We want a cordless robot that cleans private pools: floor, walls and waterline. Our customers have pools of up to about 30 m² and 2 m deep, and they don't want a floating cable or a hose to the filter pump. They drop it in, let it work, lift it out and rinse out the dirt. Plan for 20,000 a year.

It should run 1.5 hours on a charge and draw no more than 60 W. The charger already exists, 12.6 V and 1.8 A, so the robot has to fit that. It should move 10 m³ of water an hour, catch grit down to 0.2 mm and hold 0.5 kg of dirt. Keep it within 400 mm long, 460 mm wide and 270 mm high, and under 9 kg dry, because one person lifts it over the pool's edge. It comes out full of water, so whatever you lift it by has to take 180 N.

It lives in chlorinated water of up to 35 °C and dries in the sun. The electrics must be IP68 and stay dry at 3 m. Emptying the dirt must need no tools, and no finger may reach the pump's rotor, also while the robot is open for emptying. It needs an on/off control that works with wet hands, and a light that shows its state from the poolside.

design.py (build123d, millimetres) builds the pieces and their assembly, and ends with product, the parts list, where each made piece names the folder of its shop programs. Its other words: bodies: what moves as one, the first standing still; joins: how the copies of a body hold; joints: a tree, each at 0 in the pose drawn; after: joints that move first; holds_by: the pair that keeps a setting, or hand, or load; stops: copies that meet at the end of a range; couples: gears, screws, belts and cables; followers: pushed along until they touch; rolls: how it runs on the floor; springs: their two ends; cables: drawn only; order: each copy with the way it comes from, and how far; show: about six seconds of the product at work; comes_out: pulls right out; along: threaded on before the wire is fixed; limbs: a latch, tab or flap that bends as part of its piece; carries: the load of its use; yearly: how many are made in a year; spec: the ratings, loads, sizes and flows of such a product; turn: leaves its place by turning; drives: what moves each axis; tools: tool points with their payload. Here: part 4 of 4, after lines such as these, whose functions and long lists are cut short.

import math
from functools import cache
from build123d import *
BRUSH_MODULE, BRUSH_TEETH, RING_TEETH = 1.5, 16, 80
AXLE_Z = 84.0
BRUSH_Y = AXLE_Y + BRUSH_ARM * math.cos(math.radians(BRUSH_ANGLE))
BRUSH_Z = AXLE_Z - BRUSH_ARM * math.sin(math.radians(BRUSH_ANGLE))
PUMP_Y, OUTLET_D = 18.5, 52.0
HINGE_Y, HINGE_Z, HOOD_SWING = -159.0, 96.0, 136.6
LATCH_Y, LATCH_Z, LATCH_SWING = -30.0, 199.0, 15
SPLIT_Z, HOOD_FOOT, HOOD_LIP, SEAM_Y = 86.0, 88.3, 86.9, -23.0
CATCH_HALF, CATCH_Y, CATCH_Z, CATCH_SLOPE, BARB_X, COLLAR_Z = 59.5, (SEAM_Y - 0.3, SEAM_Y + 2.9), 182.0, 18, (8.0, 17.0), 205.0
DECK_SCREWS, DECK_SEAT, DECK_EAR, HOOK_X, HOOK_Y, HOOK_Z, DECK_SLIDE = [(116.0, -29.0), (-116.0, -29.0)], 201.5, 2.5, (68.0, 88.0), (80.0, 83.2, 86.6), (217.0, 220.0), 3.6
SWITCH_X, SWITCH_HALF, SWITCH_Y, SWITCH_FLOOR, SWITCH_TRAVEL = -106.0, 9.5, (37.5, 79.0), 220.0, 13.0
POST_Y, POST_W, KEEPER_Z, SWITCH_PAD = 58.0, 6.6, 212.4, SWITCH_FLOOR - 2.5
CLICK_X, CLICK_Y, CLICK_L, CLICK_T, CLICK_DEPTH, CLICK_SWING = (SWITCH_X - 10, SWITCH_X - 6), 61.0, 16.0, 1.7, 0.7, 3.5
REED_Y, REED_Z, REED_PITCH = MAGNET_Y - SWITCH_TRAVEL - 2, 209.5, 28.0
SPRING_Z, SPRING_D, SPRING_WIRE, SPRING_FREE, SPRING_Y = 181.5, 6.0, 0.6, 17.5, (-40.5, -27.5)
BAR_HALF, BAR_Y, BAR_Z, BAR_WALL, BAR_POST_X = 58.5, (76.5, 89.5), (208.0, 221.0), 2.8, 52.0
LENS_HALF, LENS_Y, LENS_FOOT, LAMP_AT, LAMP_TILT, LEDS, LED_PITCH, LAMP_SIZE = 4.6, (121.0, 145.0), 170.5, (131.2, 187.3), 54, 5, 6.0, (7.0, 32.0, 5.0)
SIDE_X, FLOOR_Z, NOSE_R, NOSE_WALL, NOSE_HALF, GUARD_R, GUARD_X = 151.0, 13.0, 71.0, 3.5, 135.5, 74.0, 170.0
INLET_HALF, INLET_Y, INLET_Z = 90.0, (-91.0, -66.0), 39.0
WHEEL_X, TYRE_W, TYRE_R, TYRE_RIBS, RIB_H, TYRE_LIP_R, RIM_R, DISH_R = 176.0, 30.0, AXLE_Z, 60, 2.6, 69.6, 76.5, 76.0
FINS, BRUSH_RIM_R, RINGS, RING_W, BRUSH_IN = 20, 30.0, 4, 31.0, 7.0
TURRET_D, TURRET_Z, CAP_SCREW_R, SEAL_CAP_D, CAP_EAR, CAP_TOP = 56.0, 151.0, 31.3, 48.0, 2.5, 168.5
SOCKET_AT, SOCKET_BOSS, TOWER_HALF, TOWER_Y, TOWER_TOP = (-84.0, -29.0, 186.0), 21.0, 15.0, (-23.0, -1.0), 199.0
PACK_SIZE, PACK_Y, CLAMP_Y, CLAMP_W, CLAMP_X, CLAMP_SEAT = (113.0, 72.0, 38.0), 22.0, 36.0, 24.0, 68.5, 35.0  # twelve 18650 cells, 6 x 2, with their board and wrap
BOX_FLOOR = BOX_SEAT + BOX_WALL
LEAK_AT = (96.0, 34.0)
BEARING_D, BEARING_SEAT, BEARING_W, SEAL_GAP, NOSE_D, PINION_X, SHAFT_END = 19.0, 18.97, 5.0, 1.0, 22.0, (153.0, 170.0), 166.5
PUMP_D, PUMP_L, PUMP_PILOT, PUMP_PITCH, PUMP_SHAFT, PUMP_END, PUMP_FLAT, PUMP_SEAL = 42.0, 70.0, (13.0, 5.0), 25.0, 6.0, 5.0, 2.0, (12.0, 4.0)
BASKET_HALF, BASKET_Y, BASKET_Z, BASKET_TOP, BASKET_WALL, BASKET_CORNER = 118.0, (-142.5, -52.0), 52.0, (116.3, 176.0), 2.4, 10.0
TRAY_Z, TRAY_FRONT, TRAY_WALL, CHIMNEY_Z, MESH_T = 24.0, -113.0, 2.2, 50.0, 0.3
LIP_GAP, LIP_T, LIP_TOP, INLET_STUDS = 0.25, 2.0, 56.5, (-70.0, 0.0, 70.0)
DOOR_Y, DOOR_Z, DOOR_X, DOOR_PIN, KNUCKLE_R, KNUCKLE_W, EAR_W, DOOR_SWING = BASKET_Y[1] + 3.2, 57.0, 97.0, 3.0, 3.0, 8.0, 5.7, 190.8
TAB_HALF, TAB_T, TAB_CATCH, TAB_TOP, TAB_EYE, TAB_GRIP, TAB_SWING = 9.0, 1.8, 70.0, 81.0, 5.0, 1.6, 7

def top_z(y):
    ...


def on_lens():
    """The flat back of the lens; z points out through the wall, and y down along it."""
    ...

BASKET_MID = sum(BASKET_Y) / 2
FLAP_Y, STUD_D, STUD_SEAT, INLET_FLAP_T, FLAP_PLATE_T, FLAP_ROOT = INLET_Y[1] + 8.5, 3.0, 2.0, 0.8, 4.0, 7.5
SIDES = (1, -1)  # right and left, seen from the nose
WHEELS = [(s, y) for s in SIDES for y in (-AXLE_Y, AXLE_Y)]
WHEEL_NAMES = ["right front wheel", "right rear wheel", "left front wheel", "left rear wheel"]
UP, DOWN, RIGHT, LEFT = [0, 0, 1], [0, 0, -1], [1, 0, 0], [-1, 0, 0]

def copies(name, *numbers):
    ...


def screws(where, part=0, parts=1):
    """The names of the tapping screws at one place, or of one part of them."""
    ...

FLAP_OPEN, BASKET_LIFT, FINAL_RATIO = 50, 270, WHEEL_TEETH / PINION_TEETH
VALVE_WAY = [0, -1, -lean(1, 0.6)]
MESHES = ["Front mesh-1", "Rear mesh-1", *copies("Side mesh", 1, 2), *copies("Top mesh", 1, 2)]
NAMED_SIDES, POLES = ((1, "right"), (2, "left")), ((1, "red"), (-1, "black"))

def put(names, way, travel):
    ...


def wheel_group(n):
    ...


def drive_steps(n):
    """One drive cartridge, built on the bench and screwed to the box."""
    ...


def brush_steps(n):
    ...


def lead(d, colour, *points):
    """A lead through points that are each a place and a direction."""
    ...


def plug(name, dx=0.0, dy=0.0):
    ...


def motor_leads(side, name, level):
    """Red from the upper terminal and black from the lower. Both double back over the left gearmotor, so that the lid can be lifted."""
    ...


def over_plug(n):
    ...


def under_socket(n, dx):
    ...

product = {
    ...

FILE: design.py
    "bodies": {
        "frame": ["Chassis-1"],
        **{name: [f"{piece}-{n}" for piece in ("Wheel", "Wheel bush", "Wheel dish", "Wheel float", "Tyre", "Hub cap")] + screws("dish", n - 1, 4) for n, name in enumerate(WHEEL_NAMES, 1)},
        **{f"{side} pinion": [f"{piece}-{n}" for piece in ("Gearmotor shaft", "Output shaft", "Set screw", "Bearing inner ring", "Pinion", "Pinion washer", "Pinion screw")] for n, side in NAMED_SIDES},
        **{f"{side} brush": [f"Brush core-{n}", f"Brush bush-{n}", f"Ballast-{n}", f"Brush gear-{n}", *copies("Brush ring", *range(RINGS * (n - 1) + 1, RINGS * n + 1))] for n, side in NAMED_SIDES},
        "impeller": ["Pump shaft-1", "Shoulder washer-1", "Impeller-1", "Impeller washer-1", "Impeller nut-1"],
        "hood": ["Hood-1", "Latch spring-1"],
        "latch": ["Latch-1", "Latch pin-1", "Latch pin-2"],
        "switch": ["Slider-1", "Keeper-1", "Magnet-1", "Small screw-7"],
        "basket": ["Basket frame-1", "Basket handle-1", *MESHES, *copies("Door pin", 1, 2), *screws("handle")],
        "door": ["Basket tray-1", "Inlet flap-1"],
    },
    "joins": [
        *([f"{a}-{n}", f"{b}-{n}", how] for n in (1, 2, 3, 4) for a, b, how in (("Wheel bush", "Wheel", "press"), ("Tyre", "Wheel dish", "snap"), ("Hub cap", "Wheel dish", "snap"))),
        *([f"Stub axle-{n}", "Chassis-1", "press"] for n in (1, 2, 3, 4)),
        *([f"{a}-{n}", b, how] for n in (1, 2) for a, b, how in (("Hinge pin", "Chassis-1", "press"), ("Latch pin", "Latch-1", "press"), ("Door pin", "Basket frame-1", "press"), ("Drain flap", "Chassis-1", "snap"), ("Float", "Deck-1", "press"))),
        *([f"{a}-{n}", f"{b}-{n}", "press"] for n in (1, 2) for a, b in (("Brush gear", "Brush core"), ("Brush bush", "Brush core"), ("Slot cover", "Shaft housing"),
                                                                        ("Bearing outer ring", "Shaft housing"), ("Bearing inner ring", "Output shaft"))),
        *([f"{a}-{n}", f"Output shaft-{n}", "glue"] for n in (1, 2) for a in ("Set screw", "Pinion screw")),
        *([f"Axle screw-{n}", f"Stub axle-{n}", "glue"] for n in (1, 2, 3, 4)),
        *([f"Motor screw-{k + 1}", f"Gearmotor-{k // 4 + 1}", "glue"] for k in range(8)), *([name, "Pump motor-1", "glue"] for name in copies("Pump screw", 1, 2)),
        *([f"Brush ring-{k + 1}", f"Brush core-{k // RINGS + 1}", "press"] for k in range(2 * RINGS)),
        *([f"Shaft seal-{k + 1}", f"Shaft housing-{k // 2 + 1}", "press"] for k in range(4)),
        *([name, "Seal cap-1", "press"] for name in copies("Pump seal", 1, 2)),
        *(["Basket frame-1", name, "overmould"] for name in MESHES),
        ["Inlet flap-1", "Basket tray-1", "snap"], ["Seal cap-1", "Pump motor-1", "press"],
        ["Charging socket-1", "Box lid-1", "glue"],  # epoxy on its thread, so that it stays when its cap is undone
        ["Baffle-1", "Chassis-1", "snap"], ["Battery pad-1", "Battery-1", "glue"], ["Leak sensor-1", "Motor box-1", "glue"], ["Magnet-1", "Keeper-1", "press"], ["Lamp lens-1", "Shell-1", "glue"], ["Lamp-1", "Lamp lens-1", "glue"],
    ],
    "joints": [
        *({"name": f"{side} pinion", "type": "hinge", "on": "frame", "moves": f"{side} pinion", "at": [s * PINION_X[0], 0, AXLE_Z], "axis": RIGHT} for s, side in zip(SIDES, ("right", "left"))),
        *({"name": name, "type": "hinge", "on": "frame", "moves": name, "at": [s * WHEEL_X, y, AXLE_Z], "axis": RIGHT} for (s, y), name in zip(WHEELS, WHEEL_NAMES)),
        *({"name": f"{side} brush", "type": "hinge", "on": "frame", "moves": f"{side} brush", "at": [s * SIDE_X, BRUSH_Y, BRUSH_Z], "axis": RIGHT} for s, side in zip(SIDES, ("right", "left"))),
        {"name": "impeller", "type": "hinge", "on": "frame", "moves": "impeller", "at": [0, PUMP_Y, TURRET_Z], "axis": UP},
        {"name": "hood", "type": "hinge", "on": "frame", "moves": "hood", "at": [0, HINGE_Y, HINGE_Z], "axis": RIGHT, "range": [0, HOOD_SWING], "after": {"latch": LATCH_SWING}, "holds_by": ["Latch-1", "Deck-1"]},
        {"name": "latch", "type": "hinge", "on": "hood", "moves": "latch", "at": [0, LATCH_Y, LATCH_Z], "axis": LEFT, "range": [0, LATCH_SWING]},
        {"name": "switch", "type": "slide", "on": "frame", "moves": "switch", "at": [SWITCH_X, POST_Y, SWITCH_FLOOR], "axis": [0, -1, 0], "range": [0, SWITCH_TRAVEL], "holds_by": ["Keeper-1", "Deck-1"]},
        {"name": "basket", "type": "slide", "on": "frame", "moves": "basket", "at": [0, BASKET_MID, TRAY_Z], "axis": UP, "range": [0, BASKET_LIFT], "comes_out": True, "holds_by": "hand", "after": {"latch": LATCH_SWING, "hood": HOOD_SWING}},
        {"name": "door", "type": "hinge", "on": "basket", "moves": "door", "at": [0, DOOR_Y, DOOR_Z], "axis": RIGHT, "range": [0, DOOR_SWING], "holds_by": ["Basket tray-1", "Basket frame-1"],
         "after": {"latch": LATCH_SWING, "hood": HOOD_SWING, "basket": BASKET_LIFT, "door tab": TAB_SWING}},
    ],
    "stops": [
        {"joint": "hood", "at": 0, "between": ["Hood-1", "Shell-1"]}, {"joint": "hood", "at": HOOD_SWING, "between": ["Hood-1", "Chassis-1"]},
        {"joint": "latch", "at": 0, "between": ["Latch-1", "Hood-1"]}, {"joint": "latch", "at": LATCH_SWING, "between": ["Latch-1", "Hood-1"]},
        {"joint": "switch", "at": 0, "between": ["Slider-1", "Deck-1"]}, {"joint": "switch", "at": SWITCH_TRAVEL, "between": ["Slider-1", "Deck-1"]},
        {"joint": "basket", "at": 0, "between": ["Basket tray-1", "Chassis-1"]},
        {"joint": "door", "at": 0, "between": ["Basket tray-1", "Basket frame-1"]}, {"joint": "door", "at": DOOR_SWING, "between": ["Basket tray-1", "Basket frame-1"]},
    ],
    "followers": [{"joint": "switch click", "between": ["switch click", "Deck-1"], "toward": -1}],
    "couples": [
        couple for n, side in NAMED_SIDES for couple in (
            {"follows": f"{side} pinion", "drive": f"{side} front wheel", "ratio": -FINAL_RATIO, "between": [f"Pinion-{n}", f"Wheel-{2 * n - 1}"]},
            {"follows": f"{side} rear wheel", "drive": f"{side} pinion", "ratio": -1 / FINAL_RATIO, "between": [f"Wheel-{2 * n}", f"Pinion-{n}"]},
            {"follows": f"{side} brush", "drive": f"{side} rear wheel", "ratio": RING_TEETH / BRUSH_TEETH, "between": [f"Brush gear-{n}", f"Wheel-{2 * n}"]})
    ],
    "drives": [
        # A side's two wheels share what its gearmotor gives through the pinion, less a tenth for the wet teeth
        *({"joint": f"{side} front wheel", "by": [f"Gearmotor-{n}", f"Gearmotor shaft-{n}"], "rated": 2.3, "peak": 5.6, "speed": 126} for n, side in NAMED_SIDES),
        {"joint": "impeller", "by": ["Pump motor-1", "Pump shaft-1"], "rated": 0.1, "peak": 0.25, "speed": 18000},
    ],
    "tools": [{"on": "Basket tray-1", "at": [0, BASKET_MID, TRAY_Z], "payload_kg": 0.5}],
    "rolls": {"along": [0, 1, 0], "wheels": [[name, f"Tyre-{n}"] for n, name in enumerate(WHEEL_NAMES, 1)]},
    "springs": [{"copy": "Latch spring-1", "from": ["hood", [0, SPRING_Y[0], SPRING_Z]], "to": ["latch", [0, SPRING_Y[1], SPRING_Z]]}],
    "limbs": [
        {"name": "inlet flap", "of": "Inlet flap-1", "box": [[-100, -45, -1], [100, 1.5 - FLAP_ROOT, FLAP_PLATE_T + 1]], "at": [0, FLAP_Y - FLAP_ROOT + 1.5, CHIMNEY_Z + INLET_FLAP_T / 2], "axis": LEFT, "range": [0, FLAP_OPEN]},
        {"name": "door tab", "of": "Basket tray-1", "box": [[-TAB_HALF - 0.5, BASKET_Y[0] - 8, BASKET_Z + 1], [TAB_HALF + 0.5, BASKET_Y[0], TAB_TOP + 1]],
         "at": [0, BASKET_Y[0] - LIP_GAP - TAB_T / 2, BASKET_Z + 1], "axis": RIGHT, "range": [0, TAB_SWING]},
        {"name": "switch click", "of": "Keeper-1", "box": [[CLICK_X[0] - 0.5, CLICK_Y - 3, KEEPER_Z - 1], [CLICK_X[1] + 0.5, CLICK_Y + CLICK_L - 0.1, SWITCH_FLOOR]],
         "at": [sum(CLICK_X) / 2, CLICK_Y + CLICK_L, KEEPER_Z + CLICK_T / 2], "axis": RIGHT, "range": [0, CLICK_SWING]},
    ],
    # Rails: VBAT, 9 to 12.4 V from the pack through the 10 A fuse F1; VSW, the same behind Q1, 5.3 A running; 3.3 V at 0.05 A from U1.
    # Right and left gearmotor, 1 A running and 2.2 A limited: U4 and U5, by J2 and J3, which U2 throttles to keep the robot at 60 W. Pump motor, 3.3 A: switched by Q2 with D2, by J4. Shunts read all three, the pump's through the amplifier U6.
    # Reed switch: the gate of Q1, by J6 and lead socket 1; it is the stop, and cuts all three motors. Lamp: two outputs of U2, by J7 and lead socket 2.
    # Charging socket, 12.6 V 1.8 A: Q3 and D1 to VBAT, by J5; the pack ends near 12.4 V. U2 sees the charger through a divider, and runs no motor while it is there.
    # D3 feeds U1 from this socket too, so that U2 can close Q3 when the pack is empty.
    # Leak sensor: an input of U2, by J9. When it is wet, U2 stops all three motors and opens Q3.
    # The pack's thermistor: an input of U2, by J8. The gyroscope and accelerometer U3 sit on the board. No brakes, no encoders.
    "cables": [
        *(lead(2.6, colour, ((30, 52 + 2 * s, BOX_FLOOR + PACK_SIZE[2]), UP), ((10, 52 + 2 * s, 73), LEFT), ((-15, 52 + 2 * s, 85), UP), ((10, 52 + 2 * s, 97), RIGHT), ((62, 52 + 2 * s, 99), RIGHT), plug("battery", 2 * s)) for s, colour in POLES),
        *motor_leads(1, "right", 105), *motor_leads(-1, "left", 109),
        # The thermistor's pair leaves the pack behind the clamp and doubles back too, so that it is plugged in with the lid lifted
        *(lead(1.2, "white", ((44, 52 + s, BOX_FLOOR + PACK_SIZE[2]), UP), ((56, 52 + s, 72), RIGHT), ((86, 46 + s, 72), RIGHT), ((96, 42 + s, 81), UP), ((86, 38 + s, 90), LEFT),
               ((62, 32 + s, 90), LEFT), ((52, 28 + s, 100), UP), ((62, 24 + s, 109), RIGHT), ((84, 14 + s, 110), RIGHT), plug("heat", 0, s)) for s in SIDES),
        # So does the leak sensor's, along the rear wall
        *(lead(1.2, "white", ((LEAK_AT[0], LEAK_AT[1] + 4 + s, BOX_FLOOR + 5), UP), ((98, 58 + s, 62), UP), ((88, 58 + s, 73), LEFT), ((78, 58 + s, 74), LEFT), ((68, 58 + s, 84), UP),
               ((78, 58 + s, 94), RIGHT), ((88, 56 + s, 98), (1, -0.6, 0.8)), plug("leak", 0, s)) for s in SIDES),
        *(lead(2.2, colour, ((13 * s, PUMP_Y, TURRET_Z - PUMP_L - 3.5), (0, 1, -0.6)), ((24, 36 - 2 * s, 72), RIGHT), ((39, 34 - 2 * s, 100), UP), plug("pump", 0, -2 * s)) for s, colour in POLES),
        *(lead(1.6, colour, ((SOCKET_AT[0] + 2 * s, SOCKET_AT[1] + 14, SOCKET_AT[2]), (0, 1, 0)), ((SOCKET_AT[0] + 2 * s, -9, 176), DOWN), ((SOCKET_AT[0] + 2 * s, -10, 136), DOWN), ((-66, s - 19, 124 + s), RIGHT),
               ((-20, s - 16, 128 + s), RIGHT), ((18, s - 12, 126 + s), RIGHT), ((36, s - 10, 116), (1, -0.2, 0)), plug("charge", 1.25 * s)) for s, colour in POLES),
        *(lead(1.3, colour, under_socket(0, 1.5 * s), ((-56 + 1.5 * s, 6, 118), (0, 1, 0)), ((-44, 44 - s, 110), (1, 1, 0)), ((0, 58 - s, 108), RIGHT), ((46, 57 - s, 108), RIGHT), plug("reed", s)) for s, colour in POLES),
        *(lead(1.3, colour, under_socket(1, 1.5 * s), ((-42, 42 - s, 118), (1, 0.6, 0)), ((0, 48 - s, 114), RIGHT), ((36, 50 - s, 113), RIGHT), plug("lamp", s)) for s, colour in POLES),
        # The two wet leads are plugged in once shell and deck are on
        lead(3.5, "black", ((SWITCH_X, REED_Y - 4, REED_Z - 3.5), (0, -1, 0)), ((-100, 40, 203), (1, -0.4, -0.2)), ((-78, 26, 202.5), (1, -1, 0)), ((-59, 4, 197), (0.3, -1, -0.5)), over_plug(0)),
        lead(3.5, "black", (tuple((on_lens() * Location((0, LAMP_SIZE[1] / 2, -LAMP_SIZE[2] / 2))).position), (0, 0.4, -1)), ((-12, 136, 146), (-0.6, -0.6, -0.4)), ((-40, 104, 150), (-0.4, -1, 0.4)),
             ((-56, 64, 174), (0, -1, 0.5)), ((-58, 43, 181), (0, -1, 0)), over_plug(1)),
    ],
    "order": [
        {"put": ["Chassis-1"]},
        put(copies("Stub axle", 1, 2), RIGHT, 25), put(copies("Stub axle", 3, 4), LEFT, 25), put(copies("Drain flap", 1, 2), [0, -1, 0], 30),
        put("Baffle-1", UP, 165),
        {"group": "unit", "steps": [
            {"put": ["Motor box-1"]}, put("Leak sensor-1", UP, 125), put("Battery-1", UP, 125), put("Battery pad-1", UP, 90), put("Battery clamp-1", UP, 110), put(screws("clamp"), UP, 120),
            put("Panel O-ring-3", VALVE_WAY, 20), put("Relief valve-1", VALVE_WAY, 35), {"put": ["Panel nut-3"], "path": [[-14 * v for v in VALVE_WAY], [0, 0, 40]]},
            *drive_steps(1), *drive_steps(2), put("Lid gasket-1", UP, 10),
            {"group": "lid", "steps": [
                {"put": ["Box lid-1"]}, put("Turret O-ring-1", UP, 10),
                {"group": "pump", "steps": [
                    {"put": ["Pump motor-1", "Pump shaft-1"]}, put("Pump plate-1", UP, 55), put(copies("Pump screw", 1, 2), UP, 50),
                    {"group": "seal cap", "steps": [{"put": ["Seal cap-1"]}, put("Pump seal-1", DOWN, 20), put("Pump seal-2", DOWN, 15), put("Cap O-ring-1", DOWN, 10)]},
                    put("@seal cap", UP, 50)]},
                put("@pump", UP, 130), put(screws("seal cap"), UP, 25), put(copies("Panel O-ring", 1, 2), UP, 10), put(copies("Lead socket", 1, 2), UP, 25), put(copies("Panel nut", 1, 2), DOWN, 20),
                put("Panel O-ring-4", [0, -1, 0], 20), put("Charging socket-1", [0, -1, 0], 35), put("Control board-1", DOWN, 45), put(copies("Small screw", 1, 2, 3, 4), DOWN, 20)]},
            put("@lid", UP, 70), put(screws("lid"), UP, 25), put("Shoulder washer-1", UP, 25), put("Impeller-1", UP, 25), put("Impeller washer-1", UP, 12), put("Impeller nut-1", UP, 12),
            put("Pump duct-1", UP, 55), put(screws("duct"), UP, 65)]},
        put("@unit", UP, 155), put(screws("box"), DOWN, 25),
        {"group": "top", "steps": [{"put": ["Shell-1"]}, put("Carrying bar-1", UP, 45), put(screws("bar"), DOWN, 115), put("Lamp lens-1", DOWN, 125), put("Lamp-1", DOWN, 120)]},
        put("@top", UP, 125), put(screws("shell"), DOWN, 160), put("Lead plug-2", UP, 90),
        {"group": "deck", "steps": [
            {"put": ["Deck-1"]}, put("Slider-1", UP, 20), {"group": "keeper", "steps": [{"put": ["Keeper-1"]}, put("Magnet-1", UP, 10)]},
            put("@keeper", DOWN, 40), put("Small screw-7", DOWN, 45), put("Reed switch-1", DOWN, 30), put(copies("Small screw", 5, 6), DOWN, 40), put(copies("Float", 1, 2), DOWN, 30)]},
        {"put": ["@deck"], "path": [[0, -DECK_SLIDE, 0], [0, 0, 85]]}, put(screws("deck"), UP, 40), {"put": ["Lead plug-1"], "path": [[0, 0, 8], [0, -60, 0], [0, 0, 90]]},
        {"group": "brush", "steps": [{"put": ["Brush support-1"]}, *brush_steps(1), *brush_steps(2)]},
        put("@brush", DOWN, 115), put(screws("support"), DOWN, 110), put("Brush gear-1", RIGHT, 60), put("Brush gear-2", LEFT, 60),
        {"group": "basket", "steps": [
            {"put": MESHES}, put("Basket frame-1", UP, 130), put("Basket handle-1", UP, 35), put(screws("handle"), DOWN, 110),
            {"group": "tray", "steps": [{"put": ["Basket tray-1"]}, put("Inlet flap-1", UP, 40)]}, put("@tray", DOWN, 35), put("Door pin-1", RIGHT, 40), put("Door pin-2", LEFT, 40)]},
        put("@basket", UP, 205),
        {"group": "hood", "steps": [{"put": ["Hood-1"]}, put("Latch spring-1", [0, 1, 0], 25), put("Latch-1", [0, 1, 0], 35), put("Latch pin-1", RIGHT, 100), put("Latch pin-2", LEFT, 100)]},
        {"put": ["@hood"], "turn": {"at": [0, SEAM_Y, top_z(SEAM_Y)], "axis": LEFT, "angle": 1.5}, "path": [[0, -4, -1], [0, -90, 110]]}, put("Hinge pin-1", RIGHT, 45), put("Hinge pin-2", LEFT, 45),
        *(put(f"{piece}-{n}", [s, 0, 0], 25) for n, s in enumerate(SIDES, 1) for piece in ("Pinion", "Pinion washer", "Pinion screw")),
        *(step for n, (s, _) in enumerate(WHEELS, 1) for step in (wheel_group(n), put(f"@{WHEEL_NAMES[n - 1]}", [s, 0, 0], 45), *(put(f"{piece}-{n}", [s, 0, 0], 30) for piece in ("Axle washer", "Axle screw", "Hub cap")))),
    ],
    "show": [
        {"move": {"switch": SWITCH_TRAVEL}, "seconds": 0.4}, {"light": True, "seconds": 0.2},
        {"move": {"roll": 300, "impeller": -2880, "inlet flap": FLAP_OPEN}, "seconds": 2, "steady": True},
        {"move": {"switch": 0, "inlet flap": 0}, "seconds": 0.3}, {"light": False, "seconds": 0.1},
        {"move": {"latch": LATCH_SWING}, "seconds": 0.2}, {"move": {"hood": HOOD_SWING}, "seconds": 0.8}, {"move": {"basket": BASKET_LIFT}, "seconds": 0.8},
        {"move": {"door tab": TAB_SWING}, "seconds": 0.1}, {"move": {"door": 90}, "seconds": 0.5}, {"move": {"door": 0}, "seconds": 0.4}, {"move": {"door tab": 0}, "seconds": 0.1},
        {"move": {"basket": 0}, "seconds": 0.5}, {"move": {"hood": 0}, "seconds": 0.6}, {"move": {"latch": 0}, "seconds": 0.2},
    ],
    "carries": [{"on": ["Basket tray-1"], "newtons": 5}],
    "spec": {"size": [408, 360, 240], "grams": 8070, "volts": 11.1, "watts": 60, "ip": 68, "run_hours": 1.5,
             "loads": [{"on": "Carrying bar-1", "newtons": 180, "way": UP, "at": [0, sum(BAR_Y) / 2, BAR_Z[0]]}, {"in": "Motor box-1", "bar": 0.3}],
             "flows": [{"of": "water", "bar": 0.02, "in": [0, sum(INLET_Y) / 2, FLOOR_Z + 3], "out": [12, PUMP_Y, COLLAR_Z + 2], "open": {"inlet flap": FLAP_OPEN}}]},
}
